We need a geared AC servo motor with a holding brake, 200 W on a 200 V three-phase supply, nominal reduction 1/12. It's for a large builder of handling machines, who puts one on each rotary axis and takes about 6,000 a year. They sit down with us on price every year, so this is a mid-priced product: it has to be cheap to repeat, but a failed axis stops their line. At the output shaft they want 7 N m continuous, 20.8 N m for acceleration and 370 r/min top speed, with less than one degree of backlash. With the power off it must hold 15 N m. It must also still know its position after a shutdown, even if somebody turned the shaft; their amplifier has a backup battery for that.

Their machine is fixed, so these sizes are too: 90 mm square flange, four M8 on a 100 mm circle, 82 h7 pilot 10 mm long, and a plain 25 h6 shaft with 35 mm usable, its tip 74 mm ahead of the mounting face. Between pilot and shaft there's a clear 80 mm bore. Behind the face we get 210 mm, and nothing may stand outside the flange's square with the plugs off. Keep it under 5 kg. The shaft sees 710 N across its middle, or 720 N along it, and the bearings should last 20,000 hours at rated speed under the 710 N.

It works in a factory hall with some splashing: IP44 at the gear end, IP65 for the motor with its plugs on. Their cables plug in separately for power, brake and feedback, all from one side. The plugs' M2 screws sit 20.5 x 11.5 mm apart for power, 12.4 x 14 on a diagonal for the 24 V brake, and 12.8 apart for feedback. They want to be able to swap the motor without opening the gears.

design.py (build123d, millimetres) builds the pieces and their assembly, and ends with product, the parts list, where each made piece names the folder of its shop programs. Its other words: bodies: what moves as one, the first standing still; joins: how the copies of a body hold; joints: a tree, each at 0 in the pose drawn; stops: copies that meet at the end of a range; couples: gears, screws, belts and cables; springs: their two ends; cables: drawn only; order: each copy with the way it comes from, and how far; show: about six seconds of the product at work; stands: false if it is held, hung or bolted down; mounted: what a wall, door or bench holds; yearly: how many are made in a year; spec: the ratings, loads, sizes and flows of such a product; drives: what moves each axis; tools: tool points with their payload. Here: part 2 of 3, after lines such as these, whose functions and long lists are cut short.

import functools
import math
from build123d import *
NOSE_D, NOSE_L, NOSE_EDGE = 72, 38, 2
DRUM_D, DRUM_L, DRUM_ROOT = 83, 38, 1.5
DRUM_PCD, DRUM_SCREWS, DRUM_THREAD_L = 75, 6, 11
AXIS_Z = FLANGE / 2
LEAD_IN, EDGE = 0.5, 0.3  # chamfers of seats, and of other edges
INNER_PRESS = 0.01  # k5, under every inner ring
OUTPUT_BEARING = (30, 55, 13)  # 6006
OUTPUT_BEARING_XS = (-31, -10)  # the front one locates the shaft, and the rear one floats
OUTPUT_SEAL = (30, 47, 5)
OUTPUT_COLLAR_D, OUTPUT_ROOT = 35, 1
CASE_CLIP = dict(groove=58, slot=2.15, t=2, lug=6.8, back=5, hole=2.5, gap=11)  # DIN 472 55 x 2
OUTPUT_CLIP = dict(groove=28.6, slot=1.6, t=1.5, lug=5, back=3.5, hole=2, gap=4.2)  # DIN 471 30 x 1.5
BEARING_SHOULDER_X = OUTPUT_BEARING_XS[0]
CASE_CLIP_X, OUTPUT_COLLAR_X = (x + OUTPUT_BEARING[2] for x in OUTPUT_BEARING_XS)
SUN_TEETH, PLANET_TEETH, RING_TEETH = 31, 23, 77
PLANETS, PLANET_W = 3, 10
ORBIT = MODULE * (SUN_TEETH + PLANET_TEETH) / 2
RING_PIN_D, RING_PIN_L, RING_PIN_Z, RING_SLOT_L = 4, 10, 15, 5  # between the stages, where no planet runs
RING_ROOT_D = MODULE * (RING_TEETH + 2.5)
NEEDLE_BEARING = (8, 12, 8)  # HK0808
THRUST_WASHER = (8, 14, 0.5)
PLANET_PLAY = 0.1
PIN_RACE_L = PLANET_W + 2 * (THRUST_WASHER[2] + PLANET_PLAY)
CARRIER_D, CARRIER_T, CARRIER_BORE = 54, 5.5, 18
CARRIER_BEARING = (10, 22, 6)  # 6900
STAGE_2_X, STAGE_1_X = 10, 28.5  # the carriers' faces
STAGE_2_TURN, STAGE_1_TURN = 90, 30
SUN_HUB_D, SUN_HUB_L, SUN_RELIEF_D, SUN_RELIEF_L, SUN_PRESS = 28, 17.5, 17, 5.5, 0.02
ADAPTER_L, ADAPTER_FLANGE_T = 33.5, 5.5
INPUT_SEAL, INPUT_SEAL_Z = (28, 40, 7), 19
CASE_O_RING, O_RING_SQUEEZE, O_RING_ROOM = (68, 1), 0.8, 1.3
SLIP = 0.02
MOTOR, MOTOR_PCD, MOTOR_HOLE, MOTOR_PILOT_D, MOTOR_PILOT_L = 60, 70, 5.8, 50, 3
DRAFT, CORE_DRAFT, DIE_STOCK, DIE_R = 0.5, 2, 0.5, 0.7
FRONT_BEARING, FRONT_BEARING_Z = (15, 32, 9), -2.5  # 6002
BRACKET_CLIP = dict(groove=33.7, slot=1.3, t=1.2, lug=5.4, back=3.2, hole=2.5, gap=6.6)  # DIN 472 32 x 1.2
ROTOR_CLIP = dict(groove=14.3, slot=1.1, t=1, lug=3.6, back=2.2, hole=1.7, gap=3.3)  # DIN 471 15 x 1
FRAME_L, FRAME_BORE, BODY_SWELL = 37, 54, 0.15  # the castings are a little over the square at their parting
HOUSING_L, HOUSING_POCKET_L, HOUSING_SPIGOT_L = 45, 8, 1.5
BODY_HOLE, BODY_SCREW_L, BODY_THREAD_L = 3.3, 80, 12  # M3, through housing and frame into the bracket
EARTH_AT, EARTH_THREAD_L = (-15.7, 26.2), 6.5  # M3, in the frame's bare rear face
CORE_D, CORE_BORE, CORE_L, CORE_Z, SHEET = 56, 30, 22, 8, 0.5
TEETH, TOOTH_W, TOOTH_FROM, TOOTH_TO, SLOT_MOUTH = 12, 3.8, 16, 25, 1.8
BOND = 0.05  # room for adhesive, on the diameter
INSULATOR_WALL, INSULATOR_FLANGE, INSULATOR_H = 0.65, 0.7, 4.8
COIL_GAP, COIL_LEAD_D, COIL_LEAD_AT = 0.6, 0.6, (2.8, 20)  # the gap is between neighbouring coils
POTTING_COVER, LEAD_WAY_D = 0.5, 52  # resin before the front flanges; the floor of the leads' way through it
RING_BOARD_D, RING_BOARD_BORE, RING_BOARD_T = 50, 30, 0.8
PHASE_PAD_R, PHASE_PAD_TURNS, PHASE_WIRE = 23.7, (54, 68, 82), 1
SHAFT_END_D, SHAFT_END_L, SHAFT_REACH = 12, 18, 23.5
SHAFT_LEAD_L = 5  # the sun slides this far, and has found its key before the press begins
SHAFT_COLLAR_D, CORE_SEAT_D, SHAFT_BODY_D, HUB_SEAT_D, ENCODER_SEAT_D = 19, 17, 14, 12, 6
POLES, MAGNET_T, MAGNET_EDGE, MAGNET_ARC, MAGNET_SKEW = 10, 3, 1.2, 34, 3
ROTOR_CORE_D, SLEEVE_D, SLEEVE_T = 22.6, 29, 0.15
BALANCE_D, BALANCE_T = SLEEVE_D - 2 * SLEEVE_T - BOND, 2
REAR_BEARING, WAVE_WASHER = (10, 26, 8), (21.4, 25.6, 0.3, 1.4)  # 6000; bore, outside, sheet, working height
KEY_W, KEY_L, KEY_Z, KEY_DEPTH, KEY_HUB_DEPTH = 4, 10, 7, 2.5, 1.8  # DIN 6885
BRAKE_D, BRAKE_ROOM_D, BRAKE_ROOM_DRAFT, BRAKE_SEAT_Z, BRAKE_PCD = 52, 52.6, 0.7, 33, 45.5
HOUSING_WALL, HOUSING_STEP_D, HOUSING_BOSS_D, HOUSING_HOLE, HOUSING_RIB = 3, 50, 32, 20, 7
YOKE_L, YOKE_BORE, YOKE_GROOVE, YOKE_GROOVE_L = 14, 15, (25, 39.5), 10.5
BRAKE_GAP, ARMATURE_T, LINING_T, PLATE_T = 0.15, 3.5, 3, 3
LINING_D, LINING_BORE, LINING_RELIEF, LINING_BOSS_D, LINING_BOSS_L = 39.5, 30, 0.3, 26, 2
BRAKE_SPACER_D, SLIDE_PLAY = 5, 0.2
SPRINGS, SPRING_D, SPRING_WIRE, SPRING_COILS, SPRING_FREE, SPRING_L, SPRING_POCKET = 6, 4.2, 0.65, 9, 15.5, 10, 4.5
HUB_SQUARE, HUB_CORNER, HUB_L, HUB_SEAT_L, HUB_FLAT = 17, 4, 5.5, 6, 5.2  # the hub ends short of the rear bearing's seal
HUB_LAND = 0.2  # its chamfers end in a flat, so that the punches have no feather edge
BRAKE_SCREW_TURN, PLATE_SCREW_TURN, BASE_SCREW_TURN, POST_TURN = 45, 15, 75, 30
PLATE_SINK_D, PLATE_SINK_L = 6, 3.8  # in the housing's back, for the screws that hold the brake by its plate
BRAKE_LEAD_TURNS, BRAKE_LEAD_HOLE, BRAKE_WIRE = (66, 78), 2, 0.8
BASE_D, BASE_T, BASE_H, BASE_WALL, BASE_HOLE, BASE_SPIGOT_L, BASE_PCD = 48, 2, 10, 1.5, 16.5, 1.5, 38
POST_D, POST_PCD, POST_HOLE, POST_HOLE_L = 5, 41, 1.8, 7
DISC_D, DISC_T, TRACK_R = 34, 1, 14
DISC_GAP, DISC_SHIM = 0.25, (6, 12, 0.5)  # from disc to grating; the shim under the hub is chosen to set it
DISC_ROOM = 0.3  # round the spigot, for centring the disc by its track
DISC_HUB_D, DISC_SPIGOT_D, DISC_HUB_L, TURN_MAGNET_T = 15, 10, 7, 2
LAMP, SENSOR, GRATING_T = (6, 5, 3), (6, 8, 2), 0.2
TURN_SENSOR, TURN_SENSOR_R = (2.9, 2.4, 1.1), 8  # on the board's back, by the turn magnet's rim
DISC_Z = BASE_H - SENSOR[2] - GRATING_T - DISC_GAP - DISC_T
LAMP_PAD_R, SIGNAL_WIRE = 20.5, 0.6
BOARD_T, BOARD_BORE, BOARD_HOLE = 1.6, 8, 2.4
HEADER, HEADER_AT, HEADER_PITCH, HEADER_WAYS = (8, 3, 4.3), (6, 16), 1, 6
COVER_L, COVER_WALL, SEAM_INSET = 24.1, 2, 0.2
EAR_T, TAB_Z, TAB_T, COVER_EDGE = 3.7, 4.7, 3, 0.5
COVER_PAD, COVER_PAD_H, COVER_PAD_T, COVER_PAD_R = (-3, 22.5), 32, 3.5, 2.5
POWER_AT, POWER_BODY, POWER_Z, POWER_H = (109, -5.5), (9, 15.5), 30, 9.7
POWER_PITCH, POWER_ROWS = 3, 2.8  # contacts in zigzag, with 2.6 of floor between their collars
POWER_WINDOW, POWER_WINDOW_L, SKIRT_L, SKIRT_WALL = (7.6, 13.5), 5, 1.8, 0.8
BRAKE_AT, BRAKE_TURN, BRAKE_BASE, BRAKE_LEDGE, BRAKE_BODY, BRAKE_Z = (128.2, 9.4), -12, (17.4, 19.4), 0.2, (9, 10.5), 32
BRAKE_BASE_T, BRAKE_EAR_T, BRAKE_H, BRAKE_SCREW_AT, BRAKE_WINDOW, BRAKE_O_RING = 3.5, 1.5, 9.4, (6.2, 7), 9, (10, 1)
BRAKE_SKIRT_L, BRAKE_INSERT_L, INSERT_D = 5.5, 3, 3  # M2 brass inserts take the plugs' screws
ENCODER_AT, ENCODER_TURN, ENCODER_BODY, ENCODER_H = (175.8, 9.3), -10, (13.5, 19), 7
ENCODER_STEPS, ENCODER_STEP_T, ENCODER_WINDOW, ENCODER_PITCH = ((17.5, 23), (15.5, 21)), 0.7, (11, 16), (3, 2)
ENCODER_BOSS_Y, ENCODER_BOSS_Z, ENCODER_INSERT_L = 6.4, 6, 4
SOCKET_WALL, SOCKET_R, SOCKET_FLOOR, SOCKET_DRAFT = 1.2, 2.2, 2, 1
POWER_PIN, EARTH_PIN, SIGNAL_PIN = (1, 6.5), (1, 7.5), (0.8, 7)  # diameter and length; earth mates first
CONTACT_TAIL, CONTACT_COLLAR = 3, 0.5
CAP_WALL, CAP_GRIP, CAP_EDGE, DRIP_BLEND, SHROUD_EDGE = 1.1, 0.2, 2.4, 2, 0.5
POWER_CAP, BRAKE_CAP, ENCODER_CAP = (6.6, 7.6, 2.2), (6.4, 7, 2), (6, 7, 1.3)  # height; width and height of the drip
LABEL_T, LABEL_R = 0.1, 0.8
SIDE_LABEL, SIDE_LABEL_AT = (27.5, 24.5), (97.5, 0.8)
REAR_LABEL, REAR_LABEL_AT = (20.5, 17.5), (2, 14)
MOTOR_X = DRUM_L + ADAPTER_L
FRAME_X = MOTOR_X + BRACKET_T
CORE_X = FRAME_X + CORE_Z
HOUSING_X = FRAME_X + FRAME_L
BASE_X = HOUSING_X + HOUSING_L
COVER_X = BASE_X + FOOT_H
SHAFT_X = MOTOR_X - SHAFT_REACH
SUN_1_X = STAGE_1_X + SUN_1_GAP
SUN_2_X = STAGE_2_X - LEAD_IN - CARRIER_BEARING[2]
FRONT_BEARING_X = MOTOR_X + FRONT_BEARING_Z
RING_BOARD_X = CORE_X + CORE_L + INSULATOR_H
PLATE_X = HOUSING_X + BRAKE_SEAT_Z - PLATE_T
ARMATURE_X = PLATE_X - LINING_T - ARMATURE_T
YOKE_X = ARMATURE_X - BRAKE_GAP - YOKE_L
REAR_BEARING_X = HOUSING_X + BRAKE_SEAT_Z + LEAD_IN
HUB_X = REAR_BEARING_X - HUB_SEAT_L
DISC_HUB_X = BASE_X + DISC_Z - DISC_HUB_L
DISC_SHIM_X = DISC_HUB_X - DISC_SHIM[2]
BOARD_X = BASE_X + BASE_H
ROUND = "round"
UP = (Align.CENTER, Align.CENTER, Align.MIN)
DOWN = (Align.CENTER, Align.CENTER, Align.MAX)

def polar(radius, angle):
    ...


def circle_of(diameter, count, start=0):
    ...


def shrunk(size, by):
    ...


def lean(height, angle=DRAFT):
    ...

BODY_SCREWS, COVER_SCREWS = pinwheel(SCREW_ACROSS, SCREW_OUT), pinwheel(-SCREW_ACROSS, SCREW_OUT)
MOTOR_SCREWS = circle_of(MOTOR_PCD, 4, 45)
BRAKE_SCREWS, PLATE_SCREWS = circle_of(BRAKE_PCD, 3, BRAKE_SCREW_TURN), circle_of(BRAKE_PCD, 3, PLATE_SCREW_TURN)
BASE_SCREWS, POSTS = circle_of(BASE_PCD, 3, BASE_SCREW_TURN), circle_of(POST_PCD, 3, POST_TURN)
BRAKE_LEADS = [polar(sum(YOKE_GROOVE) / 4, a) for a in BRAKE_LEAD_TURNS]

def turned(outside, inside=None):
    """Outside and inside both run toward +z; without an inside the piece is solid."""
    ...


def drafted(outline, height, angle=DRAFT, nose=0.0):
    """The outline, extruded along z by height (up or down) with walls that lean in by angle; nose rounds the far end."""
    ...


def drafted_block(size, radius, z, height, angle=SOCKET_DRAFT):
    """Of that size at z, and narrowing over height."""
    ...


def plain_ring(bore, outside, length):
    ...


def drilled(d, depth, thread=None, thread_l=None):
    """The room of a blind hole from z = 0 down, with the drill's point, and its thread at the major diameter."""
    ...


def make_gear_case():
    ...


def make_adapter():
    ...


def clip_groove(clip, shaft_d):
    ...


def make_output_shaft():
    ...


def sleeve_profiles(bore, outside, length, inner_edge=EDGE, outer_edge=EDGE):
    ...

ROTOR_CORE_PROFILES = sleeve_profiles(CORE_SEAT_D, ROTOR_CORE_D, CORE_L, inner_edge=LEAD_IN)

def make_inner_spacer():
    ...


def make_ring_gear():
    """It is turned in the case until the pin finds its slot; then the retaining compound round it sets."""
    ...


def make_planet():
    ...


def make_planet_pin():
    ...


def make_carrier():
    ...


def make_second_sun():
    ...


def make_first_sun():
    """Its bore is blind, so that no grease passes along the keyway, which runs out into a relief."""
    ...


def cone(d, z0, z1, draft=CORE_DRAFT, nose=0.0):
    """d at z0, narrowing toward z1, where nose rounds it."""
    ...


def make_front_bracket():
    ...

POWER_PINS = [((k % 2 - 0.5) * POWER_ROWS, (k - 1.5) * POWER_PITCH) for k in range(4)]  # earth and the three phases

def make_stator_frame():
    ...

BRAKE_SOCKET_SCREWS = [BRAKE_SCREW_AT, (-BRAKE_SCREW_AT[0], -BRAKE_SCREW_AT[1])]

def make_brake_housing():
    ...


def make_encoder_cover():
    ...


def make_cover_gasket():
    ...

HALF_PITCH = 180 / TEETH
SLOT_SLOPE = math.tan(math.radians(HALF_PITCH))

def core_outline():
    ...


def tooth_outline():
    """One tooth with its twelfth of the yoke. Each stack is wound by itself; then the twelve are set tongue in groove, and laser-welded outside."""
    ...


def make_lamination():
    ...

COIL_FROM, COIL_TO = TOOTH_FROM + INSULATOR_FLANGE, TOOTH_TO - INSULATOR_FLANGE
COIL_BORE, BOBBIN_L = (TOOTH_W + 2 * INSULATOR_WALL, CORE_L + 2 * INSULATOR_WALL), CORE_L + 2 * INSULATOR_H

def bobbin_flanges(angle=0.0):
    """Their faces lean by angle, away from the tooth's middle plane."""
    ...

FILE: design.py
def make_insulator():
    """A closed bobbin without a seam, moulded round the stack of the tooth on +y; z = 0 is the core's middle."""
    with BuildPart() as insulator:
        with BuildSketch(Plane.XZ.offset(-TOOTH_FROM)):
            RectangleRounded(*COIL_BORE, INSULATOR_WALL)
        extrude(amount=TOOTH_FROM - TOOTH_TO)
        add(bobbin_flanges(DRAFT))
        extrude(tooth_outline(), CORE_L / 2, both=True, mode=Mode.SUBTRACT)
    return insulator.part


def coil_outside():
    """With both ends led up to the connection board; z = 0 is the core's middle."""
    wide, long = COIL_BORE
    with BuildPart() as coil:
        for y in (COIL_FROM, COIL_TO):
            layers = y * SLOT_SLOPE - COIL_GAP / 2 / math.cos(math.radians(HALF_PITCH)) - wide / 2
            with BuildSketch(Plane.XZ.offset(-y)):
                RectangleRounded(wide + 2 * layers, long + 2 * layers, layers + INSULATOR_WALL)
        loft()
        with Locations(*[(side * COIL_LEAD_AT[0], COIL_LEAD_AT[1], long / 2 + 1) for side in (-1, 1)]):
            Cylinder(COIL_LEAD_D / 2, INSULATOR_H + RING_BOARD_T - INSULATOR_WALL, align=UP)
    return coil.part


def make_stator_coil():
    """108 turns of 0.37 wire, 0.41 over the enamel, laid in layers on the open tooth: they fill 71% of the section, and give 0.5 N m an ampere."""
    with BuildPart() as coil:
        add(coil_outside())
        with BuildSketch(Plane.XZ):
            RectangleRounded(*COIL_BORE, INSULATOR_WALL)
        extrude(amount=-CORE_D / 2, mode=Mode.SUBTRACT)
    return coil.part


def make_potting():
    """Poured under vacuum round a mandrel, up to the insulators' tops; z = 0 is the core's front.
    It parts the phases, covers the coils' ends and leads their heat to the frame."""
    front, rear = -INSULATOR_H - POTTING_COVER, CORE_L + INSULATOR_H
    with BuildPart() as wound:
        add(bobbin_flanges())
        add(coil_outside())
    with BuildPart() as potting:
        add(turned([(FRAME_BORE, front), (FRAME_BORE, 0), (CORE_D, 0), (CORE_D, rear)], [(CORE_BORE, front), (CORE_BORE, rear)]))
        extrude(core_outline(), CORE_L, mode=Mode.SUBTRACT)
        with Locations((0, 0, CORE_L / 2)), PolarLocations(0, TEETH):
            add(wound.part, mode=Mode.SUBTRACT)
        with BuildSketch(Plane.XY.offset(CORE_L)):  # a plug in the frame's window keeps the power leads' way free
            with Locations((POWER_AT[1], 0)):
                Rectangle(POWER_WINDOW[1], CORE_D, align=(Align.CENTER, Align.MIN))
            Circle(LEAD_WAY_D / 2, mode=Mode.SUBTRACT)
        extrude(amount=INSULATOR_H, mode=Mode.SUBTRACT)
    return potting.part


COIL_PADS = [polar(math.hypot(*COIL_LEAD_AT), 90 + 360 * k / TEETH + side * math.degrees(math.atan2(*COIL_LEAD_AT))) for k in range(TEETH) for side in (-1, 1)]
PHASE_PADS = [polar(PHASE_PAD_R, a) for a in PHASE_PAD_TURNS]
LEAD_HOLE = 0.8


def make_connection_board():
    with BuildPart() as board:
        add(plain_ring(RING_BOARD_BORE, RING_BOARD_D, RING_BOARD_T))
        with Locations(*COIL_PADS, *PHASE_PADS):
            Hole(LEAD_HOLE / 2)
    return board.part


SHAFT_STEPS = [x - SHAFT_X for x in (FRONT_BEARING_X + FRONT_BEARING[2], CORE_X - BALANCE_T, CORE_X + CORE_L + BALANCE_T, HUB_X, REAR_BEARING_X, DISC_SHIM_X)]
SHAFT_L = DISC_HUB_X + DISC_HUB_L - 1 - SHAFT_X
FRONT_JOURNAL_D, REAR_JOURNAL_D = FRONT_BEARING[0] + INNER_PRESS, REAR_BEARING[0] + INNER_PRESS
SHAFT_OUTSIDE = [
    (SHAFT_END_D - SLIP, 0, LEAD_IN), (SHAFT_END_D - SLIP, SHAFT_LEAD_L), (SHAFT_END_D + SUN_PRESS, SHAFT_LEAD_L), (SHAFT_END_D + SUN_PRESS, SHAFT_END_L),
    (FRONT_JOURNAL_D, SHAFT_END_L, EDGE), (FRONT_JOURNAL_D, SHAFT_STEPS[0]), (SHAFT_COLLAR_D, SHAFT_STEPS[0]), (SHAFT_COLLAR_D, SHAFT_STEPS[1]),
    (CORE_SEAT_D - SLIP, SHAFT_STEPS[1]), (CORE_SEAT_D - SLIP, SHAFT_STEPS[2]), (SHAFT_BODY_D, SHAFT_STEPS[2] + 3), (SHAFT_BODY_D, SHAFT_STEPS[3], EDGE),
    (HUB_SEAT_D - BOND, SHAFT_STEPS[3]), (HUB_SEAT_D - BOND, SHAFT_STEPS[4], EDGE), (REAR_JOURNAL_D, SHAFT_STEPS[4]), (REAR_JOURNAL_D, SHAFT_STEPS[5], LEAD_IN),
    (ENCODER_SEAT_D - SLIP, SHAFT_STEPS[5]), (ENCODER_SEAT_D - SLIP, SHAFT_L, EDGE)]
SHAFT_THREAD_L, SHAFT_GROOVE_Z, SHAFT_FLAT = 8, FRONT_BEARING_X - SHAFT_X - ROTOR_CLIP["slot"], HUB_FLAT - BOND


def make_motor_shaft():
    with BuildPart() as shaft:
        add(turned(SHAFT_OUTSIDE))
        with Locations((0, 0, SHAFT_GROOVE_Z)):
            add(clip_groove(ROTOR_CLIP, FRONT_BEARING[0]), mode=Mode.SUBTRACT)
        with BuildSketch(Plane.YZ.offset(SHAFT_END_D / 2 - KEY_DEPTH)):
            with Locations((0, KEY_Z)):
                SlotOverall(KEY_L, KEY_W, rotation=90)
        extrude(amount=KEY_W, mode=Mode.SUBTRACT)
        with Locations((SHAFT_FLAT, 0, SHAFT_STEPS[3])):  # for the brake's hub
            Box(HUB_SEAT_D, HUB_SEAT_D, HUB_SEAT_L, align=(Align.MIN, Align.CENTER, Align.MIN), mode=Mode.SUBTRACT)
        with Locations((0, 0, SHAFT_L)):
            add(drilled(2.5, SHAFT_THREAD_L + 2, 3, SHAFT_THREAD_L), mode=Mode.SUBTRACT)
    return shaft.part


def make_rotor_core():
    return turned(*ROTOR_CORE_PROFILES)


def make_rotor_magnet():
    """Crowned, for a sinusoidal field."""
    seat = (ROTOR_CORE_D + BOND) / 2
    sides = (90 - MAGNET_ARC / 2, 90 + MAGNET_ARC / 2)
    with BuildPart() as magnet:
        with BuildSketch():
            with BuildLine():
                crown = ThreePointArc(polar(seat + MAGNET_EDGE, sides[0]), (0, seat + MAGNET_T), polar(seat + MAGNET_EDGE, sides[1]))
                foot = ThreePointArc(polar(seat, sides[1]), (0, seat), polar(seat, sides[0]))
                Line(crown @ 1, foot @ 0)
                Line(foot @ 1, crown @ 0)
            make_face()
        extrude(amount=CORE_L / 2 - 2 * BOND)
    return magnet.part


def make_balance_ring():
    return plain_ring(CORE_SEAT_D + 2 * BOND, BALANCE_D, BALANCE_T)


# ======================================================================== Brake

YOKE_PROFILES = sleeve_profiles(YOKE_BORE, BRAKE_D, YOKE_L)
SPRING_SEATS = circle_of(BRAKE_PCD, SPRINGS, BRAKE_SCREW_TURN + 180 / SPRINGS)
SPRING_POCKET_L = SPRING_L - BRAKE_GAP
BRAKE_SPACER_L = BRAKE_GAP + ARMATURE_T + LINING_T
BRAKE_SPACER_PROFILES = [(BRAKE_SPACER_D, 0, 0.2), (BRAKE_SPACER_D, BRAKE_SPACER_L, 0.2)], [(BODY_HOLE, 0), (BODY_HOLE, BRAKE_SPACER_L)]


def make_brake_yoke():
    with BuildPart() as yoke:
        add(turned(*YOKE_PROFILES))
        with Locations((0, 0, YOKE_L - YOKE_GROOVE_L)):
            add(plain_ring(*YOKE_GROOVE, YOKE_GROOVE_L), mode=Mode.SUBTRACT)
        with Locations((0, 0, YOKE_L)), Locations(*SPRING_SEATS):
            Cylinder(SPRING_POCKET / 2, SPRING_POCKET_L, align=DOWN, mode=Mode.SUBTRACT)
        with Locations(*BRAKE_SCREWS):
            Hole(BODY_HOLE / 2)
        with Locations(*BRAKE_LEADS):
            Hole(BRAKE_LEAD_HOLE / 2)
    return yoke.part


def make_brake_coil():
    """1300 turns of 0.2 wire, 72 ohms, taped and potted. At 110 C and 21.6 V it pulls 270 N, and still matches the springs at a gap of 0.25."""
    return plain_ring(YOKE_GROOVE[0] + 2 * BOND, YOKE_GROOVE[1] - 2 * BOND, YOKE_GROOVE_L - LEAD_IN)


def make_brake_spring():
    return plain_ring(SPRING_D - 2 * SPRING_WIRE, SPRING_D, SPRING_L)


def armature_outline():
    with BuildSketch() as outline:
        Circle(BRAKE_D / 2)
        with PolarLocations(BRAKE_PCD / 2 + BRAKE_SPACER_D, 3, BRAKE_SCREW_TURN):
            SlotCenterToCenter(2 * BRAKE_SPACER_D, BRAKE_SPACER_D + 2 * SLIDE_PLAY, mode=Mode.SUBTRACT)
        fillet([v for v in outline.vertices() if math.hypot(v.X, v.Y) > BRAKE_D / 2 - 0.01 and abs(v.Y) > 0.01], ARMATURE_T / 2)
    return outline.sketch


def make_armature():
    with BuildPart() as armature:
        extrude(armature_outline(), ARMATURE_T)
        Hole(YOKE_BORE / 2)
    return armature.part


def make_brake_plate():
    with BuildPart() as plate:
        add(plain_ring(LINING_BORE, BRAKE_D, PLATE_T))
        with Locations(*BRAKE_SCREWS, *PLATE_SCREWS):
            Hole(3 / 2)  # M3
    return plate.part


def make_brake_spacer():
    return turned(*BRAKE_SPACER_PROFILES)


def hub_outline(play=0.0):
    with BuildSketch() as outline:
        RectangleRounded(HUB_SQUARE + play, HUB_SQUARE + play, HUB_CORNER, rotation=45)
    return outline.sketch


def hub_bore():
    with BuildSketch() as bore:
        Circle(HUB_SEAT_D / 2)
        with Locations((HUB_FLAT, 0)):
            Rectangle(HUB_SEAT_D, HUB_SEAT_D, align=(Align.MIN, Align.CENTER), mode=Mode.SUBTRACT)
    return bore.sketch


def make_brake_hub():
    with BuildPart() as hub:
        extrude(hub_outline(-2 * HUB_LAND), HUB_L)
        chamfer([edge for face in hub.faces().filter_by(Axis.Z) for edge in face.edges()], EDGE)
        extrude(Pos(0, 0, EDGE) * hub_outline(), HUB_L - 2 * EDGE)
        extrude(hub_bore(), HUB_L, mode=Mode.SUBTRACT)
    return hub.part


def make_friction_disc(stock=0.0):
    """It rubs only outside the fixed plate's bore, and holds 1.45 N m at a friction of 0.28."""
    with BuildPart() as disc:
        add(cone(LINING_D + 2 * lean(stock, SOCKET_DRAFT), -stock, LINING_T + stock, SOCKET_DRAFT))
        add(cone(LINING_BOSS_D, LINING_T, LINING_T + LINING_BOSS_L, SOCKET_DRAFT))
        with Locations((0, 0, LINING_RELIEF)):
            Cylinder(LINING_BORE / 2, LINING_T, align=DOWN, mode=Mode.SUBTRACT)
        extrude(hub_outline(SLIDE_PLAY), LINING_T + LINING_BOSS_L, mode=Mode.SUBTRACT)
        chamfer(disc.faces().sort_by(Axis.Z)[-1].inner_wires()[0].edges(), LEAD_IN)
    return disc.part


# ======================================================================== Encoder

LAMP_SEAT = 0.5
DISC_HUB_PROFILES = (
    [(DISC_HUB_D, 0, EDGE), (DISC_HUB_D, DISC_HUB_L), (DISC_SPIGOT_D - DISC_ROOM, DISC_HUB_L), (DISC_SPIGOT_D - DISC_ROOM, DISC_HUB_L + DISC_T + TURN_MAGNET_T, EDGE)],
    [(ENCODER_SEAT_D, 0, EDGE), (ENCODER_SEAT_D, DISC_HUB_L), (BODY_HOLE, DISC_HUB_L), (BODY_HOLE, DISC_HUB_L + DISC_T + TURN_MAGNET_T)])
LAMP_PADS = [(LAMP_PAD_R, side * 1.27) for side in (-1, 1)]
TURN_SENSORS = [polar(TURN_SENSOR_R, a) for a in (180, 270)]  # a quarter turn apart, to tell which way the shaft turns


def make_encoder_base():
    with BuildPart() as base:
        add(cone(BASE_D, 0, BASE_H, SOCKET_DRAFT))
        with BuildSketch(Plane.XY.offset(BASE_H), mode=Mode.PRIVATE) as room:
            Circle(BASE_D / 2 - BASE_WALL)
            with PolarLocations(POST_PCD / 2 + POST_D / 2, 3, POST_TURN):
                SlotCenterToCenter(POST_D, POST_D, mode=Mode.SUBTRACT)
        add(drafted(room.sketch, BASE_T - BASE_H, SOCKET_DRAFT), mode=Mode.SUBTRACT)
        Cylinder((HOUSING_HOLE - 2 * BOND) / 2, BASE_SPIGOT_L, align=DOWN)
        add(cone(BASE_HOLE, BASE_T, -BASE_SPIGOT_L, SOCKET_DRAFT), mode=Mode.SUBTRACT)
        with Locations(*BASE_SCREWS):
            Hole(2.8 / 2)
        with Locations(*POSTS):
            add(cone(POST_HOLE + 0.05, BASE_H, BASE_H - POST_HOLE_L, DRAFT), mode=Mode.SUBTRACT)
        with Locations((TRACK_R, 0, BASE_T)):
            Box(LAMP[0] + 2 * BOND, LAMP[1] + 2 * BOND, LAMP_SEAT, align=DOWN, mode=Mode.SUBTRACT)
    return base.part


def make_disc_hub():
    return turned(*DISC_HUB_PROFILES)


def make_encoder_board():
    with BuildPart() as board:
        add(plain_ring(BOARD_BORE, BASE_D, BOARD_T))
        with Locations(*POSTS):
            Hole(BOARD_HOLE / 2)
        with Locations(*LAMP_PADS):
            Hole(LEAD_HOLE / 2)
    return board.part


def make_lamp():
    with BuildPart() as lamp:
        Box(*LAMP, align=UP)
        with Locations((0, 0, LAMP[2] - 1)):
            Sphere(LAMP[1] / 3)
    return lamp.part


def make_sensor():
    with BuildPart() as sensor:
        Box(*SENSOR, align=DOWN)
        with Locations((0, 0, -SENSOR[2])):
            Box(*shrunk(SENSOR[:2], 1), GRATING_T, align=DOWN)  # the fixed grating
    return sensor.part


def make_turn_sensor():
    with BuildPart() as latch:
        Box(*TURN_SENSOR, align=UP)
    return latch.part


def make_harness_plug():
    with BuildPart() as plug:
        Box(*shrunk(HEADER[:2], 0.5), HEADER[2] + 0.7, align=UP)
        with Locations((HEADER[0] / 4, HEADER[1] / 2 - 0.5, 0)):
            Box(1, 0.5, HEADER[2], align=UP)  # its key
    return plug.part


def make_board_header():
    with BuildPart() as header:
        Box(*HEADER, align=UP)
        with Locations((0, 0, 1)):
            add(make_harness_plug(), mode=Mode.SUBTRACT)
    return header.part


# ======================================================================== Sockets, caps and labels


def shroud(size, foot, top):
    with BuildPart() as block:
        add(drafted_block(size, SOCKET_R, foot, top - foot))
        chamfer(block.faces().sort_by(Axis.Z)[-1].edges(), SHROUD_EDGE)
    return block.part


def shroud_room(size, top, floor):
    """Where the plug goes, with a rib that keys it"""
    inner = shrunk(size, SOCKET_WALL + lean(top, SOCKET_DRAFT))
    with BuildSketch(Plane.XY.offset(top)) as room:
        RectangleRounded(*inner, SOCKET_R - SOCKET_WALL)
        with Locations((inner[0] / 2, POWER_PITCH / 2)):
            Rectangle(2, SOCKET_WALL, mode=Mode.SUBTRACT)
    return drafted(room.sketch, floor - top, SOCKET_DRAFT)


POWER_FLOOR_Z, BRAKE_FLOOR_Z, ENCODER_FLOOR_Z = 5, 4.5, 2  # the tops of the floors that hold the contacts
BRAKE_PINS = [(0, -POWER_PITCH / 2), (0, POWER_PITCH / 2)]
ENCODER_PINS = [(i * ENCODER_PITCH[0], j * ENCODER_PITCH[1]) for i in (-1, 0, 1) for j in (-1, 0, 1)]
POWER_SHROUD = shrunk(POWER_BODY, BOND / 2)
BRAKE_INSERTS = [(x, -y) for x, y in BRAKE_SOCKET_SCREWS]
ENCODER_INSERTS = [(0, -ENCODER_BOSS_Y), (0, ENCODER_BOSS_Y)]


def make_power_socket():
    skirt, hollow_h = shrunk(POWER_WINDOW, BOND), POWER_FLOOR_Z - SOCKET_FLOOR
    with BuildPart() as socket:
        add(shroud(POWER_SHROUD, 0, POWER_H))
        add(shroud_room(POWER_SHROUD, POWER_H, POWER_FLOOR_Z), mode=Mode.SUBTRACT)
        add(drafted_block(skirt, SOCKET_R, 0, -SKIRT_L))  # lines the frame's window round the leads
        add(drafted_block(shrunk(skirt, SKIRT_WALL + 0.05), SOCKET_R - SKIRT_WALL, -SKIRT_L, SKIRT_L + hollow_h), mode=Mode.SUBTRACT)
        with Locations(*POWER_PINS):
            Hole((POWER_PIN[0] + BOND) / 2)
    return socket.part


def make_brake_socket():
    with BuildPart() as socket:
        add(drafted_block(BRAKE_BASE, SOCKET_R, 0, BRAKE_EAR_T))
        add(drafted_block(shrunk(BRAKE_BASE, BRAKE_LEDGE), SOCKET_R - BRAKE_LEDGE, BRAKE_EAR_T, BRAKE_BASE_T - BRAKE_EAR_T))
        add(shroud(BRAKE_BODY, BRAKE_BASE_T, BRAKE_H))
        add(shroud_room(BRAKE_BODY, BRAKE_H, BRAKE_FLOOR_Z), mode=Mode.SUBTRACT)
        for x, y in BRAKE_SOCKET_SCREWS:  # two corners are lowered for its own screws
            with Locations((x + math.copysign(1.6, x), y + math.copysign(1.6, y))):
                add(drafted_block((8, 8), 2, BRAKE_BASE_T, BRAKE_EAR_T - BRAKE_BASE_T), mode=Mode.SUBTRACT)
        with Locations(*BRAKE_SOCKET_SCREWS, *BRAKE_INSERTS):
            Hole(2.2 / 2)
        with Locations(*BRAKE_INSERTS):  # set from below, so that the plug's screws draw them against a shoulder
            Cylinder(INSERT_D / 2, BRAKE_INSERT_L, align=UP, mode=Mode.SUBTRACT)
        add(cone(BRAKE_WINDOW - 2 * BOND, 0, -BRAKE_SKIRT_L, SOCKET_DRAFT))  # lines the housing's window round the leads
        add(cone(BRAKE_WINDOW - 2 * SKIRT_WALL - 0.3, -BRAKE_SKIRT_L, BRAKE_FLOOR_Z - SOCKET_FLOOR), mode=Mode.SUBTRACT)
        add(plain_ring(sum(BRAKE_O_RING) - O_RING_ROOM, sum(BRAKE_O_RING) + O_RING_ROOM, O_RING_SQUEEZE), mode=Mode.SUBTRACT)
        with Locations(*BRAKE_PINS):
            Hole((POWER_PIN[0] + BOND) / 2)
    return socket.part


def make_encoder_socket():
    with BuildPart() as socket:
        for k, step in enumerate(ENCODER_STEPS):
            add(drafted_block(step, SOCKET_R + 2 - k, k * ENCODER_STEP_T, ENCODER_STEP_T))
        add(shroud(ENCODER_BODY, 0, ENCODER_H))
        add(drafted_block(ENCODER_WINDOW, SOCKET_R, 0, -COVER_WALL))
        add(shroud_room(ENCODER_BODY, ENCODER_H, ENCODER_FLOOR_Z), mode=Mode.SUBTRACT)
        add(drafted_block(shrunk(ENCODER_WINDOW, SOCKET_WALL), 1, -COVER_WALL, COVER_WALL), mode=Mode.SUBTRACT)
        with Locations(*ENCODER_INSERTS):  # blind bosses for the plug's screws
            add(cone(2 * INSERT_D, ENCODER_FLOOR_Z, ENCODER_BOSS_Z, SOCKET_DRAFT))
            with Locations((0, 0, ENCODER_BOSS_Z)):
                Cylinder(INSERT_D / 2, ENCODER_INSERT_L + 1, align=DOWN, mode=Mode.SUBTRACT)
        with Locations(*ENCODER_PINS):
            Hole((SIGNAL_PIN[0] + BOND) / 2)
    return socket.part


def soft_cap(body, shroud_h, sizes):
    """Its z = 0 is the top of the shroud, which it grips alike from there down to its rim."""
    height, drip_d, drip_h = sizes
    skirt = height - CAP_WALL
    inner = shrunk(body, lean(shroud_h - skirt, SOCKET_DRAFT) + CAP_GRIP)
    with BuildPart() as cap:
        add(drafted_block(shrunk(inner, -CAP_WALL), SOCKET_R + CAP_WALL, -skirt, height))
        fillet(cap.faces().sort_by(Axis.Z)[-1].edges(), CAP_EDGE)
        with BuildSketch(Plane.XZ):
            with BuildLine():
                drip = Spline((0, CAP_WALL + drip_h), (drip_d / 2 + 0.5, CAP_WALL - 0.6), tangents=((1, 0), (1, -0.9)))
                Polyline(drip @ 1, (0, CAP_WALL - 0.6), drip @ 0)
            make_face()
        revolve(axis=Axis.Z)
        fillet([e for e in cap.faces().sort_by(Axis.Z)[-1].edges() if e.bounding_box().max.Z < CAP_WALL + 0.1], DRIP_BLEND)
        add(shroud(inner, -skirt, 0), mode=Mode.SUBTRACT)
    return cap.part


def make_power_cap():
    return soft_cap(POWER_SHROUD, POWER_H, POWER_CAP)


def make_brake_cap():
    return soft_cap(BRAKE_BODY, BRAKE_H - BRAKE_BASE_T, BRAKE_CAP)


def make_encoder_cap():
    return soft_cap(ENCODER_BODY, ENCODER_H, ENCODER_CAP)


def label(size):
    with BuildPart() as film:
        with BuildSketch():
            RectangleRounded(*size, LABEL_R)
        extrude(amount=LABEL_T)
    return film.part


def make_side_label():
    return label(SIDE_LABEL)


def make_rear_label():
    return label(REAR_LABEL)


# ======================================================================== Standard parts

CAP_HEADS = {3: (5.5, 3, 2.5), 4: (7, 4, 3), 5: (8.5, 5, 4)}  # ISO 4762: head, its height, socket
PAN_HEADS = {2: (4, 1.6), 2.2: (4, 1.6), 2.5: (5, 2.1), 3: (5.6, 2.4)}  # ISO 7045 and 7049
SPRING_WASHERS = {2: (4.4, 0.5), 2.5: (5.1, 0.6), 3: (5.6, 1), 5: (9.2, 1.2)}  # outside, thickness: DIN 127 B, and DIN 7980 for M3
PLAIN_WASHERS = {2: (2.2, 4.5, 0.3), 3: (3.2, 6, 0.5)}  # ISO 7092
SERRATED_WASHER = (3.2, 5.5, 0.45)  # its teeth are left out
TAG_RING, TAG_W, TAG_FLAT, TAG_RISE, TAG_ANGLE, TAG_EYE = (3.2, 5.5, 0.3), 3, 4.5, 6, 45, 1.4
KNURLS, KNURL_DEPTH = 36, 0.15


def make_cap_screw(d, length, knurled=False):
    head, high, key = CAP_HEADS[d]
    with BuildPart() as screw:
        add(turned([(d, -length, 0.12 * d), (d, 0), (head, 0), (head, high, 0.08 * d)]))
        with BuildSketch(Plane.XY.offset(high)):
            RegularPolygon(key / 2, 6, major_radius=False)
        extrude(amount=-0.55 * high, mode=Mode.SUBTRACT)
        if knurled:
            with BuildSketch(Plane.XY.offset(high)):
                with PolarLocations(head / 2, KNURLS):
                    RegularPolygon(KNURL_DEPTH, 4)
            extrude(amount=-0.8 * high, mode=Mode.SUBTRACT)
    return screw.part

def cross_recess(head):
    with BuildSketch() as cross:
        Rectangle(0.55 * head, 0.13 * head)
        Rectangle(0.13 * head, 0.55 * head)
    return cross.sketch


def make_pan_screw(d, length):
    head, high = PAN_HEADS[d]
    with BuildPart() as screw:
        add(turned([(d, -length, 0.12 * d), (d, 0), (head, 0), (head, high, 0.5 * high, ROUND)]))
        extrude(Pos(0, 0, high) * cross_recess(head), -0.6 * high, mode=Mode.SUBTRACT)
    return screw.part


def make_body_screw():
    return make_pan_screw(3, BODY_SCREW_L)


def make_spring_washer(d):
    outside, thick = SPRING_WASHERS[d]
    with BuildPart() as washer:
        add(plain_ring(d + 0.1, outside, thick))
        with Locations(Location((outside / 2, 0, thick / 2), (30, 0, 0))):
            Box(outside - d + 0.4, 0.06 * d, 4 * thick, mode=Mode.SUBTRACT)
    return washer.part


def bearing_rings(bore, outside, width, edge=EDGE):
    """Inner ring, and outer ring; balls, cage and seals are one with the outer ring"""
    land = bore + 0.32 * (outside - bore)
    return (turned([(land, 0), (land, width)], [(bore, 0, edge), (bore, width, edge)]),
            turned([(outside, 0, edge), (outside, width, edge)], [(land + 0.1, 0), (land + 0.1, width)]))


def needle_bearing(bore, outside, width):
    """Drawn cup, and needles in their cage."""
    wall, needle = 0.5, (outside - bore) / 2 - 0.5
    with BuildPart() as cup:
        Cylinder(outside / 2, width)
        fillet(cup.edges().filter_by(GeomType.CIRCLE), 0.8 * wall)
        Cylinder(outside / 2 - wall, width - 2 * wall, mode=Mode.SUBTRACT)
        Cylinder(bore / 2 + 0.2 * needle, width, mode=Mode.SUBTRACT)
    with BuildPart() as needles:
        Cylinder((bore + 1.5 * needle) / 2, width - 2 * wall - 0.2)
        Cylinder((bore + 0.6 * needle) / 2, width, mode=Mode.SUBTRACT)
        with PolarLocations((bore + needle) / 2, 15):
            Cylinder(needle / 2 - 0.01, width - 2 * wall - 1.2)
    return cup.part, needles.part


def make_lip_seal(bore, outside, width):
    """Its air side is z = 0."""
    r, room = bore / 2, (outside - bore) / 2
    ring = [(0.93, 0), (1, 0.1), (1, 0.9), (0.93, 1), (0.76, 1), (0.72, 0.95), (0.72, 0.28)]
    lip = [(0.3, 0.28), (0.25, 0.42), (0.3, 0.56), (0.3, 0.76), (0.36, 0.8), (0.36, 0.88), (0.3, 0.95), (0.23, 0.95), (0, 0.72), (0.205, 0.28), (0.22, 0)]
    with BuildPart() as seal:
        with BuildSketch(Plane.XZ):
            with BuildLine():
                Polyline(*[(r + a * room, b * width) for a, b in ring], *[(r + a * width, b * width) for a, b in lip], close=True)
            make_face()
            with Locations((r + 0.34 * width, 0.66 * width)):
                Circle(0.07 * width)  # the garter spring
        revolve(axis=Axis.Z)
    return seal.part


def make_o_ring(bore, cord):
    with BuildPart() as ring:
        Torus((bore + cord) / 2, cord / 2)
    return ring.part


def make_bore_circlip(groove, t, lug, back, hole, gap, **_):
    outer = groove / 2
    reach, across = outer - lug + hole, gap / 2 + hole
    turn = math.asin(across / reach)
    with BuildPart() as ring:
        with BuildSketch() as flat:
            Circle(outer + back)
            with Locations((0, -0.2 * back)):
                Circle(outer - 0.8 * back, mode=Mode.SUBTRACT)
            with Locations(Rot(0, 0, math.degrees(turn))), Locations((-gap / 4, -outer)):
                Rectangle(2 * hole + gap / 2, 2 * lug)
            mirror(about=Plane.YZ)
            Circle(outer, mode=Mode.INTERSECT)
            Rectangle(gap, 2 * outer, align=(Align.CENTER, Align.MAX), mode=Mode.SUBTRACT)
            fillet(flat.vertices(), 0.15 * back)
            with Locations(*[(side * across, -reach * math.cos(turn)) for side in (-1, 1)]):
                Circle(hole / 2, mode=Mode.SUBTRACT)
        extrude(amount=t)
    return ring.part


def make_shaft_circlip(groove, t, lug, back, hole, gap, **_):
    inner, across = groove / 2, gap / 2 + hole
    with BuildPart() as ring:
        with BuildSketch() as flat:
            with Locations((0, 0.2 * back)):
                Circle(inner + 0.8 * back)
            with Locations((-across, -0.6 * inner), (across, -0.6 * inner)):
                Rectangle(2 * hole, inner + lug, align=(Align.CENTER, Align.MAX))
            Circle(inner + lug, mode=Mode.INTERSECT)
            Circle(inner, mode=Mode.SUBTRACT)
            Rectangle(gap, inner + 2 * lug, align=(Align.CENTER, Align.MAX), mode=Mode.SUBTRACT)
            fillet(flat.vertices(), 0.15 * back)
            down = math.sqrt((inner + lug - hole) ** 2 - across**2)
            with Locations((-across, -down), (across, -down)):
                Circle(hole / 2, mode=Mode.SUBTRACT)
        extrude(amount=t)
    return ring.part


def make_wave_washer(bore, outside, sheet, high):
    wave = (high - sheet) / 2
    rims = [Edge.make_spline([(*polar(d / 2, a), wave + wave * math.cos(math.radians(3 * a))) for a in range(0, 360, 10)], periodic=True) for d in (bore, outside)]
    with BuildPart() as washer:
        extrude(Face.make_surface_from_curves(*rims), amount=sheet, dir=(0, 0, 1))
    return washer.part


def make_dowel(d, length):
    """ISO 2338."""
    return turned([(d, 0, 0.1 * d), (d, length, 0.1 * d)])


def make_key():
    with BuildPart() as key:
        with BuildSketch():
            SlotOverall(KEY_L, KEY_W)
        extrude(amount=KEY_W)
        chamfer(key.faces().sort_by(Axis.Z)[0].edges() + key.faces().sort_by(Axis.Z)[-1].edges(), 0.2)
    return key.part


def make_contact(d, length):
    """z = 0 is under the collar that stops on the socket's floor."""
    collar = d + CONTACT_COLLAR
    return turned([(d, -CONTACT_TAIL), (d, 0), (collar, 0), (collar, CONTACT_COLLAR), (d, CONTACT_COLLAR), (d, length - CONTACT_TAIL, 0.3 * d)])


def make_insert(length):
    """M2; its top is z = 0."""
    return turned([(INSERT_D, -length), (INSERT_D, 0)], [(2, -length), (2, 0)])


TAG_TAIL = Location((TAG_FLAT, 0, TAG_RING[2] / 2), (0, -TAG_ANGLE, 0))


def make_earth_tag():
    """Its tail runs along x, and rises to the lead's eye."""
    hole, ring, sheet = TAG_RING
    with BuildPart() as tag:
        with BuildSketch():
            Circle(ring / 2)
            Rectangle(TAG_FLAT, TAG_W, align=(Align.MIN, Align.CENTER))
            Circle(hole / 2, mode=Mode.SUBTRACT)
        extrude(amount=sheet)
        with Locations(TAG_TAIL):
            Cylinder(sheet / 2, TAG_W, rotation=(90, 0, 0))
        with BuildSketch(Plane(TAG_TAIL)):
            Rectangle(TAG_RISE, TAG_W, align=(Align.MIN, Align.CENTER))
            with Locations((TAG_RISE, 0)):
                Circle(TAG_W / 2)
                Circle(TAG_EYE / 2, mode=Mode.SUBTRACT)
        extrude(amount=sheet / 2, both=True)
    return tag.part


# ======================================================================== The product


def on_axis(x, turn=0):
    return Plane((x, 0, AXIS_Z), x_dir=(0, 1, 0), z_dir=(1, 0, 0)).location * Rot(0, 0, turn)


def on_top(at, height, turn=0):
    return Location((*at, AXIS_Z + height), (0, 0, turn))


def around(x, points):
    return [on_axis(x) * Pos(*p) for p in points]


BACKWARD = Rot(0, 180, 0)
POWER_PLACE, BRAKE_PLACE = on_top(POWER_AT, POWER_Z), on_top(BRAKE_AT, BRAKE_Z, BRAKE_TURN)
ENCODER_PLACE = on_top(ENCODER_AT, COVER_PAD_H, ENCODER_TURN)
HEADER_PLACE = on_axis(BOARD_X + BOARD_T) * Pos(*HEADER_AT)
SIDE_LABEL_Y = -MOTOR / 2 - BODY_SWELL + lean(HOUSING_X + DIE_STOCK - SIDE_LABEL_AT[0])
SIDE_LABEL_PLACE = Location((SIDE_LABEL_AT[0], SIDE_LABEL_Y, AXIS_Z + SIDE_LABEL_AT[1])) * Rot(0, 0, -DRAFT) * Rot(90, 0, 0)
EARTH_PLACE = on_axis(HOUSING_X) * Pos(*EARTH_AT)
TAG_PLACE = EARTH_PLACE * Location((0, 0, SERRATED_WASHER[2]), (0, 0, -90))
BODY_SEAT_X, COVER_SEAT_X, PLATE_SEAT_X = BASE_X - HOUSING_POCKET_L, COVER_X + EAR_T + PLAIN_WASHERS[3][2], BASE_X - PLATE_SINK_L
SOCKET_SEAT_Z = BRAKE_EAR_T + PLAIN_WASHERS[2][2]
BRAKE_HEAD_X, HUB_SCREW_SEAT_X = YOKE_X - SPRING_WASHERS[3][1], BASE_X + DISC_Z + DISC_T + TURN_MAGNET_T
SHEETS = round(CORE_L / SHEET)
TOOTH_TURNS = [360 * k / TEETH for k in range(TEETH)]
# Planets 1 to 3 ride on the intermediate carrier, 4 to 6 on the output shaft; each is turned into mesh with its sun.
PLANET_SEATS = [(x, turn + 360 * k / PLANETS) for x, turn in ((STAGE_1_X, STAGE_1_TURN), (STAGE_2_X, STAGE_2_TURN)) for k in range(PLANETS)]
PIN_PLACES = [on_axis(x) * Pos(*polar(ORBIT, a)) for x, a in PLANET_SEATS]
PLANET_PLACES = [p * Pos(0, 0, THRUST_WASHER[2] + PLANET_PLAY) * Rot(0, 0, a * (1 + SUN_TEETH / PLANET_TEETH)) for p, (_, a) in zip(PIN_PLACES, PLANET_SEATS)]
MAGNET_SEATS = [(CORE_X + BOND + row * CORE_L / 2, 360 * k / POLES + row * MAGNET_SKEW) for row in (0, 1) for k in range(POLES)]

if __name__ == "__main__":
    output_inner, output_outer = bearing_rings(*OUTPUT_BEARING, OUTPUT_ROOT)
    carrier_inner, carrier_outer = bearing_rings(*CARRIER_BEARING)
    front_inner, front_outer = bearing_rings(*FRONT_BEARING)
    rear_inner, rear_outer = bearing_rings(*REAR_BEARING)
    needle_cup, needles = needle_bearing(*NEEDLE_BEARING)
    planet, planet_pin, thrust_washer = make_planet(), make_planet_pin(), plain_ring(*THRUST_WASHER)
    lamination, insulator, coil, magnet, balance_ring = make_lamination(), make_insulator(), make_stator_coil(), make_rotor_magnet(), make_balance_ring()
    brake_spring, brake_spacer, turn_sensor = make_brake_spring(), make_brake_spacer(), make_turn_sensor()
    power_contact, signal_contact = make_contact(*POWER_PIN), make_contact(*SIGNAL_PIN)
    drum_screw, motor_screw, brake_screw = make_cap_screw(4, 14), make_cap_screw(5, 16, knurled=True), make_cap_screw(3, 25)
    body_screw, cover_screw, socket_screw = make_body_screw(), make_pan_screw(3, 12), make_pan_screw(2, 5)
    base_screw, board_screw, plate_screw = make_pan_screw(2.5, 8), make_pan_screw(2.2, 6.5), make_pan_screw(3, 12)
    brake_insert, encoder_insert = make_insert(BRAKE_INSERT_L), make_insert(ENCODER_INSERT_L)
    plain_washer_2, plain_washer_3 = (plain_ring(*size) for size in PLAIN_WASHERS.values())
    washer_2, washer_2_5, washer_3, washer_5 = (make_spring_washer(d) for d in SPRING_WASHERS)
    assembly = Compound(children=[
        on_axis(0) * make_gear_case(),  # Gear case-1
        on_axis(0) * make_output_shaft(),  # Output shaft-1
        on_axis(-NOSE_L) * make_lip_seal(*OUTPUT_SEAL),  # Output seal-1
        *[on_axis(x) * output_inner for x in OUTPUT_BEARING_XS],  # Output bearing inner
        *[on_axis(x) * output_outer for x in OUTPUT_BEARING_XS],  # Output bearing outer
        on_axis(CASE_CLIP_X) * make_inner_spacer(),  # Inner spacer-1
        on_axis(CASE_CLIP_X) * make_bore_circlip(**CASE_CLIP),  # Case circlip-1
        on_axis(BEARING_SHOULDER_X - OUTPUT_CLIP["t"]) * make_shaft_circlip(**OUTPUT_CLIP),  # Output circlip-1
        on_axis(STAGE_2_X) * make_ring_gear(),  # Ring gear-1
        Pos(STAGE_2_X + RING_PIN_Z, 0, AXIS_Z - RING_ROOT_D / 2 - RING_PIN_L) * make_dowel(RING_PIN_D, RING_PIN_L),  # Ring pin-1
        *[p * planet for p in PLANET_PLACES],  # Planet
        *[p * Pos(0, 0, PLANET_W / 2) * needle_cup for p in PLANET_PLACES],  # Needle bearing cup
        *[p * Pos(0, 0, PLANET_W / 2) * needles for p in PLANET_PLACES],  # Needle bearing needles
        *[p * planet_pin for p in PIN_PLACES],  # Planet pin
        *[p * Pos(0, 0, z) * thrust_washer for p in PIN_PLACES for z in (0, PIN_RACE_L - THRUST_WASHER[2])],  # Thrust washer
        on_axis(SUN_2_X) * carrier_inner,  # Carrier bearing inner-1
        on_axis(SUN_2_X) * carrier_outer,  # Carrier bearing outer-1
        on_axis(SUN_2_X) * make_second_sun(),  # Second sun-1
        on_axis(STAGE_1_X - CARRIER_T) * make_carrier(),  # Carrier-1
        on_axis(SUN_1_X) * make_first_sun(),  # First sun-1
        Location((SHAFT_X + KEY_Z, SHAFT_END_D / 2 - KEY_DEPTH, AXIS_Z), (-90, 0, 0)) * make_key(),  # Sun key-1
        on_axis(DRUM_L - O_RING_SQUEEZE / 2) * make_o_ring(*CASE_O_RING),  # Case O-ring-1
        on_axis(DRUM_L) * make_adapter(),  # Adapter-1
        on_axis(DRUM_L + INPUT_SEAL_Z) * BACKWARD * make_lip_seal(*INPUT_SEAL),  # Input seal-1
        *[p * drum_screw for p in around(DRUM_L + ADAPTER_FLANGE_T, circle_of(DRUM_PCD, DRUM_SCREWS))],  # Drum screw
        on_axis(MOTOR_X) * make_front_bracket(),  # Front bracket-1
        *[p * washer_5 for p in around(FRAME_X, MOTOR_SCREWS)],  # Spring washer M5
        *[p * motor_screw for p in around(FRAME_X + SPRING_WASHERS[5][1], MOTOR_SCREWS)],  # Motor screw
        on_axis(FRONT_BEARING_X) * front_inner,  # Front bearing inner-1
        on_axis(FRONT_BEARING_X) * front_outer,  # Front bearing outer-1
        on_axis(FRONT_BEARING_X + FRONT_BEARING[2]) * make_bore_circlip(**BRACKET_CLIP),  # Bracket circlip-1
        on_axis(FRONT_BEARING_X - ROTOR_CLIP["t"]) * make_shaft_circlip(**ROTOR_CLIP),  # Rotor circlip-1
        on_axis(SHAFT_X) * make_motor_shaft(),  # Motor shaft-1
        on_axis(CORE_X) * make_rotor_core(),  # Rotor core-1
        *[on_axis(x, turn) * magnet for x, turn in MAGNET_SEATS],  # Rotor magnet
        *[on_axis(x) * balance_ring for x in (CORE_X - BALANCE_T, CORE_X + CORE_L)],  # Balance ring
        on_axis(CORE_X - BALANCE_T) * plain_ring(SLEEVE_D - 2 * SLEEVE_T, SLEEVE_D, CORE_L + 2 * BALANCE_T),  # Rotor sleeve-1
        on_axis(FRAME_X) * make_stator_frame(),  # Stator frame-1
        *[on_axis(CORE_X + k * SHEET, a) * lamination for a in TOOTH_TURNS for k in range(SHEETS)],  # Lamination
        *[on_axis(CORE_X + CORE_L / 2, a) * insulator for a in TOOTH_TURNS],  # Insulator
        *[on_axis(CORE_X + CORE_L / 2, a) * coil for a in TOOTH_TURNS],  # Stator coil
        on_axis(CORE_X) * make_potting(),  # Potting-1
        on_axis(RING_BOARD_X) * make_connection_board(),  # Connection board-1
        EARTH_PLACE * plain_ring(*SERRATED_WASHER),  # Serrated washer-1
        TAG_PLACE * make_earth_tag(),  # Earth tag-1
        TAG_PLACE * Pos(0, 0, TAG_RING[2]) * make_pan_screw(3, 6),  # Earth screw-1
        on_axis(HOUSING_X) * make_brake_housing(),  # Brake housing-1
        *[p * washer_3 for p in around(BODY_SEAT_X, BODY_SCREWS) + around(COVER_SEAT_X, COVER_SCREWS)],  # Spring washer M3
        *[p * body_screw for p in around(BODY_SEAT_X + SPRING_WASHERS[3][1], BODY_SCREWS)],  # Body screw
        on_axis(REAR_BEARING_X) * rear_inner,  # Rear bearing inner-1
        on_axis(REAR_BEARING_X) * rear_outer,  # Rear bearing outer-1
        on_axis(REAR_BEARING_X + REAR_BEARING[2]) * make_wave_washer(*WAVE_WASHER),  # Wave washer-1
        on_axis(YOKE_X) * make_brake_yoke(),  # Brake yoke-1
        on_axis(YOKE_X + YOKE_L - YOKE_GROOVE_L) * make_brake_coil(),  # Brake coil-1
        *[p * brake_spring for p in around(ARMATURE_X - SPRING_L, SPRING_SEATS)],  # Brake spring
        on_axis(ARMATURE_X) * make_armature(),  # Armature-1
        on_axis(PLATE_X - LINING_T) * make_friction_disc(),  # Friction disc-1
        on_axis(PLATE_X) * make_brake_plate(),  # Brake plate-1
        *[p * brake_spacer for p in around(YOKE_X + YOKE_L, BRAKE_SCREWS)],  # Brake spacer
        *[p * washer_3 for p in around(BRAKE_HEAD_X, BRAKE_SCREWS)],  # Spring washer M3
        *[p * BACKWARD * brake_screw for p in around(BRAKE_HEAD_X, BRAKE_SCREWS)],  # Brake screw
        on_axis(HUB_X) * make_brake_hub(),  # Brake hub-1
        *[p * washer_3 for p in around(PLATE_SEAT_X, PLATE_SCREWS)],  # Spring washer M3
        *[p * plate_screw for p in around(PLATE_SEAT_X + SPRING_WASHERS[3][1], PLATE_SCREWS)],  # Plate screw
        on_axis(BASE_X) * make_encoder_base(),  # Encoder base-1
        *[p * washer_2_5 for p in around(BASE_X + BASE_T, BASE_SCREWS)],  # Spring washer M2.5
        *[p * base_screw for p in around(BASE_X + BASE_T + SPRING_WASHERS[2.5][1], BASE_SCREWS)],  # Base screw
        on_axis(BASE_X + BASE_T - LAMP_SEAT) * Pos(TRACK_R, 0) * make_lamp(),  # Encoder LED-1
        on_axis(DISC_SHIM_X) * plain_ring(*DISC_SHIM),  # Disc shim-1
        on_axis(DISC_HUB_X) * make_disc_hub(),  # Disc hub-1
        on_axis(BASE_X + DISC_Z) * plain_ring(DISC_SPIGOT_D, DISC_D, DISC_T),  # Code disc-1
        on_axis(BASE_X + DISC_Z + DISC_T) * plain_ring(DISC_SPIGOT_D, DISC_HUB_D, TURN_MAGNET_T),  # Turn magnet-1
        on_axis(HUB_SCREW_SEAT_X) * make_spring_washer(3),  # Hub washer-1
        on_axis(HUB_SCREW_SEAT_X + SPRING_WASHERS[3][1]) * make_pan_screw(3, 10),  # Hub screw-1
        on_axis(BOARD_X) * make_encoder_board(),  # Encoder board-1
        on_axis(BOARD_X) * Pos(TRACK_R, 0) * make_sensor(),  # Photodiode array-1
        *[p * turn_sensor for p in around(BOARD_X + BOARD_T, TURN_SENSORS)],  # Turn sensor
        HEADER_PLACE * make_board_header(),  # Board header-1
        HEADER_PLACE * Pos(0, 0, 1) * make_harness_plug(),  # Harness plug-1
        *[p * board_screw for p in around(BOARD_X + BOARD_T, POSTS)],  # Board screw
        on_axis(BASE_X) * make_cover_gasket(),  # Cover gasket-1
        on_axis(COVER_X) * make_encoder_cover(),  # Encoder cover-1
        *[p * plain_washer_3 for p in around(COVER_X + EAR_T, COVER_SCREWS)],  # Plain washer M3
        *[p * cover_screw for p in around(COVER_SEAT_X + SPRING_WASHERS[3][1], COVER_SCREWS)],  # Cover screw
        POWER_PLACE * make_power_socket(),  # Power socket-1
        POWER_PLACE * Pos(*POWER_PINS[0], POWER_FLOOR_Z) * make_contact(*EARTH_PIN),  # Earth contact-1
        *[POWER_PLACE * Pos(*p, POWER_FLOOR_Z) * power_contact for p in POWER_PINS[1:]],  # Power contact
        BRAKE_PLACE * make_brake_socket(),  # Brake socket-1
        *[BRAKE_PLACE * Pos(*p, BRAKE_FLOOR_Z) * power_contact for p in BRAKE_PINS],  # Power contact
        BRAKE_PLACE * Pos(0, 0, O_RING_SQUEEZE / 2) * make_o_ring(*BRAKE_O_RING),  # Socket O-ring-1
        *[BRAKE_PLACE * Pos(*p, BRAKE_INSERT_L) * brake_insert for p in BRAKE_INSERTS],  # Brake plug insert
        *[BRAKE_PLACE * Pos(*p, BRAKE_EAR_T) * plain_washer_2 for p in BRAKE_SOCKET_SCREWS],  # Plain washer M2
        *[BRAKE_PLACE * Pos(*p, SOCKET_SEAT_Z) * washer_2 for p in BRAKE_SOCKET_SCREWS],  # Spring washer M2
        *[BRAKE_PLACE * Pos(*p, SOCKET_SEAT_Z + SPRING_WASHERS[2][1]) * socket_screw for p in BRAKE_SOCKET_SCREWS],  # Socket screw
        ENCODER_PLACE * make_encoder_socket(),  # Encoder socket-1
        *[ENCODER_PLACE * Pos(*p, ENCODER_BOSS_Z) * encoder_insert for p in ENCODER_INSERTS],  # Encoder plug insert
        *[ENCODER_PLACE * Pos(*p, ENCODER_FLOOR_Z) * signal_contact for p in ENCODER_PINS],  # Signal contact
        POWER_PLACE * Pos(0, 0, POWER_H) * make_power_cap(),  # Power cap-1
        BRAKE_PLACE * Pos(0, 0, BRAKE_H) * make_brake_cap(),  # Brake cap-1
        ENCODER_PLACE * Pos(0, 0, ENCODER_H) * make_encoder_cap(),  # Encoder cap-1
        SIDE_LABEL_PLACE * make_side_label(),  # Side label-1
        on_axis(COVER_X + COVER_L) * Pos(*REAR_LABEL_AT) * make_rear_label(),  # Rear label-1
    ])


def made(material, finish):
    return {"material": material, "finish": finish}


def bought(name, material, finish, grams, **more):
    return {"bought": name, "material": material, "finish": finish, "grams": grams, **more}


def copies(name, last, first=1):
    return [f"{name}-{k}" for k in range(first, last + 1)]


def put(names, way, travel):
    return {"put": [names] if isinstance(names, str) else names, "from": list(way), "travel": travel}


def group(name, first, *steps):
    return {"group": name, "steps": [{"put": [first]}, *steps]}


def point(place, x=0.0, y=0.0, z=0.0):
    return [round(v, 2) for v in (place * Pos(x, y, z)).position]


def wire(d, colour, *through):
    return {"d": d, "finish": f"{colour} plastic", "through": [["frame", list(at), list(way)] for at, way in through]}


REAR, FRONT, ABOVE, BELOW = (1, 0, 0), (-1, 0, 0), (0, 0, 1), (0, 0, -1)
CENTRE = [0, 0, AXIS_Z]
CASE_BLACK, MOTOR_BLACK, RESIN_BLACK = "#38353a paint", "#46434a paint", "#48464c plastic"
GEAR_STEEL, RESIN = "case-hardening steel 16MnCr5", "PBT-GF30 V0"
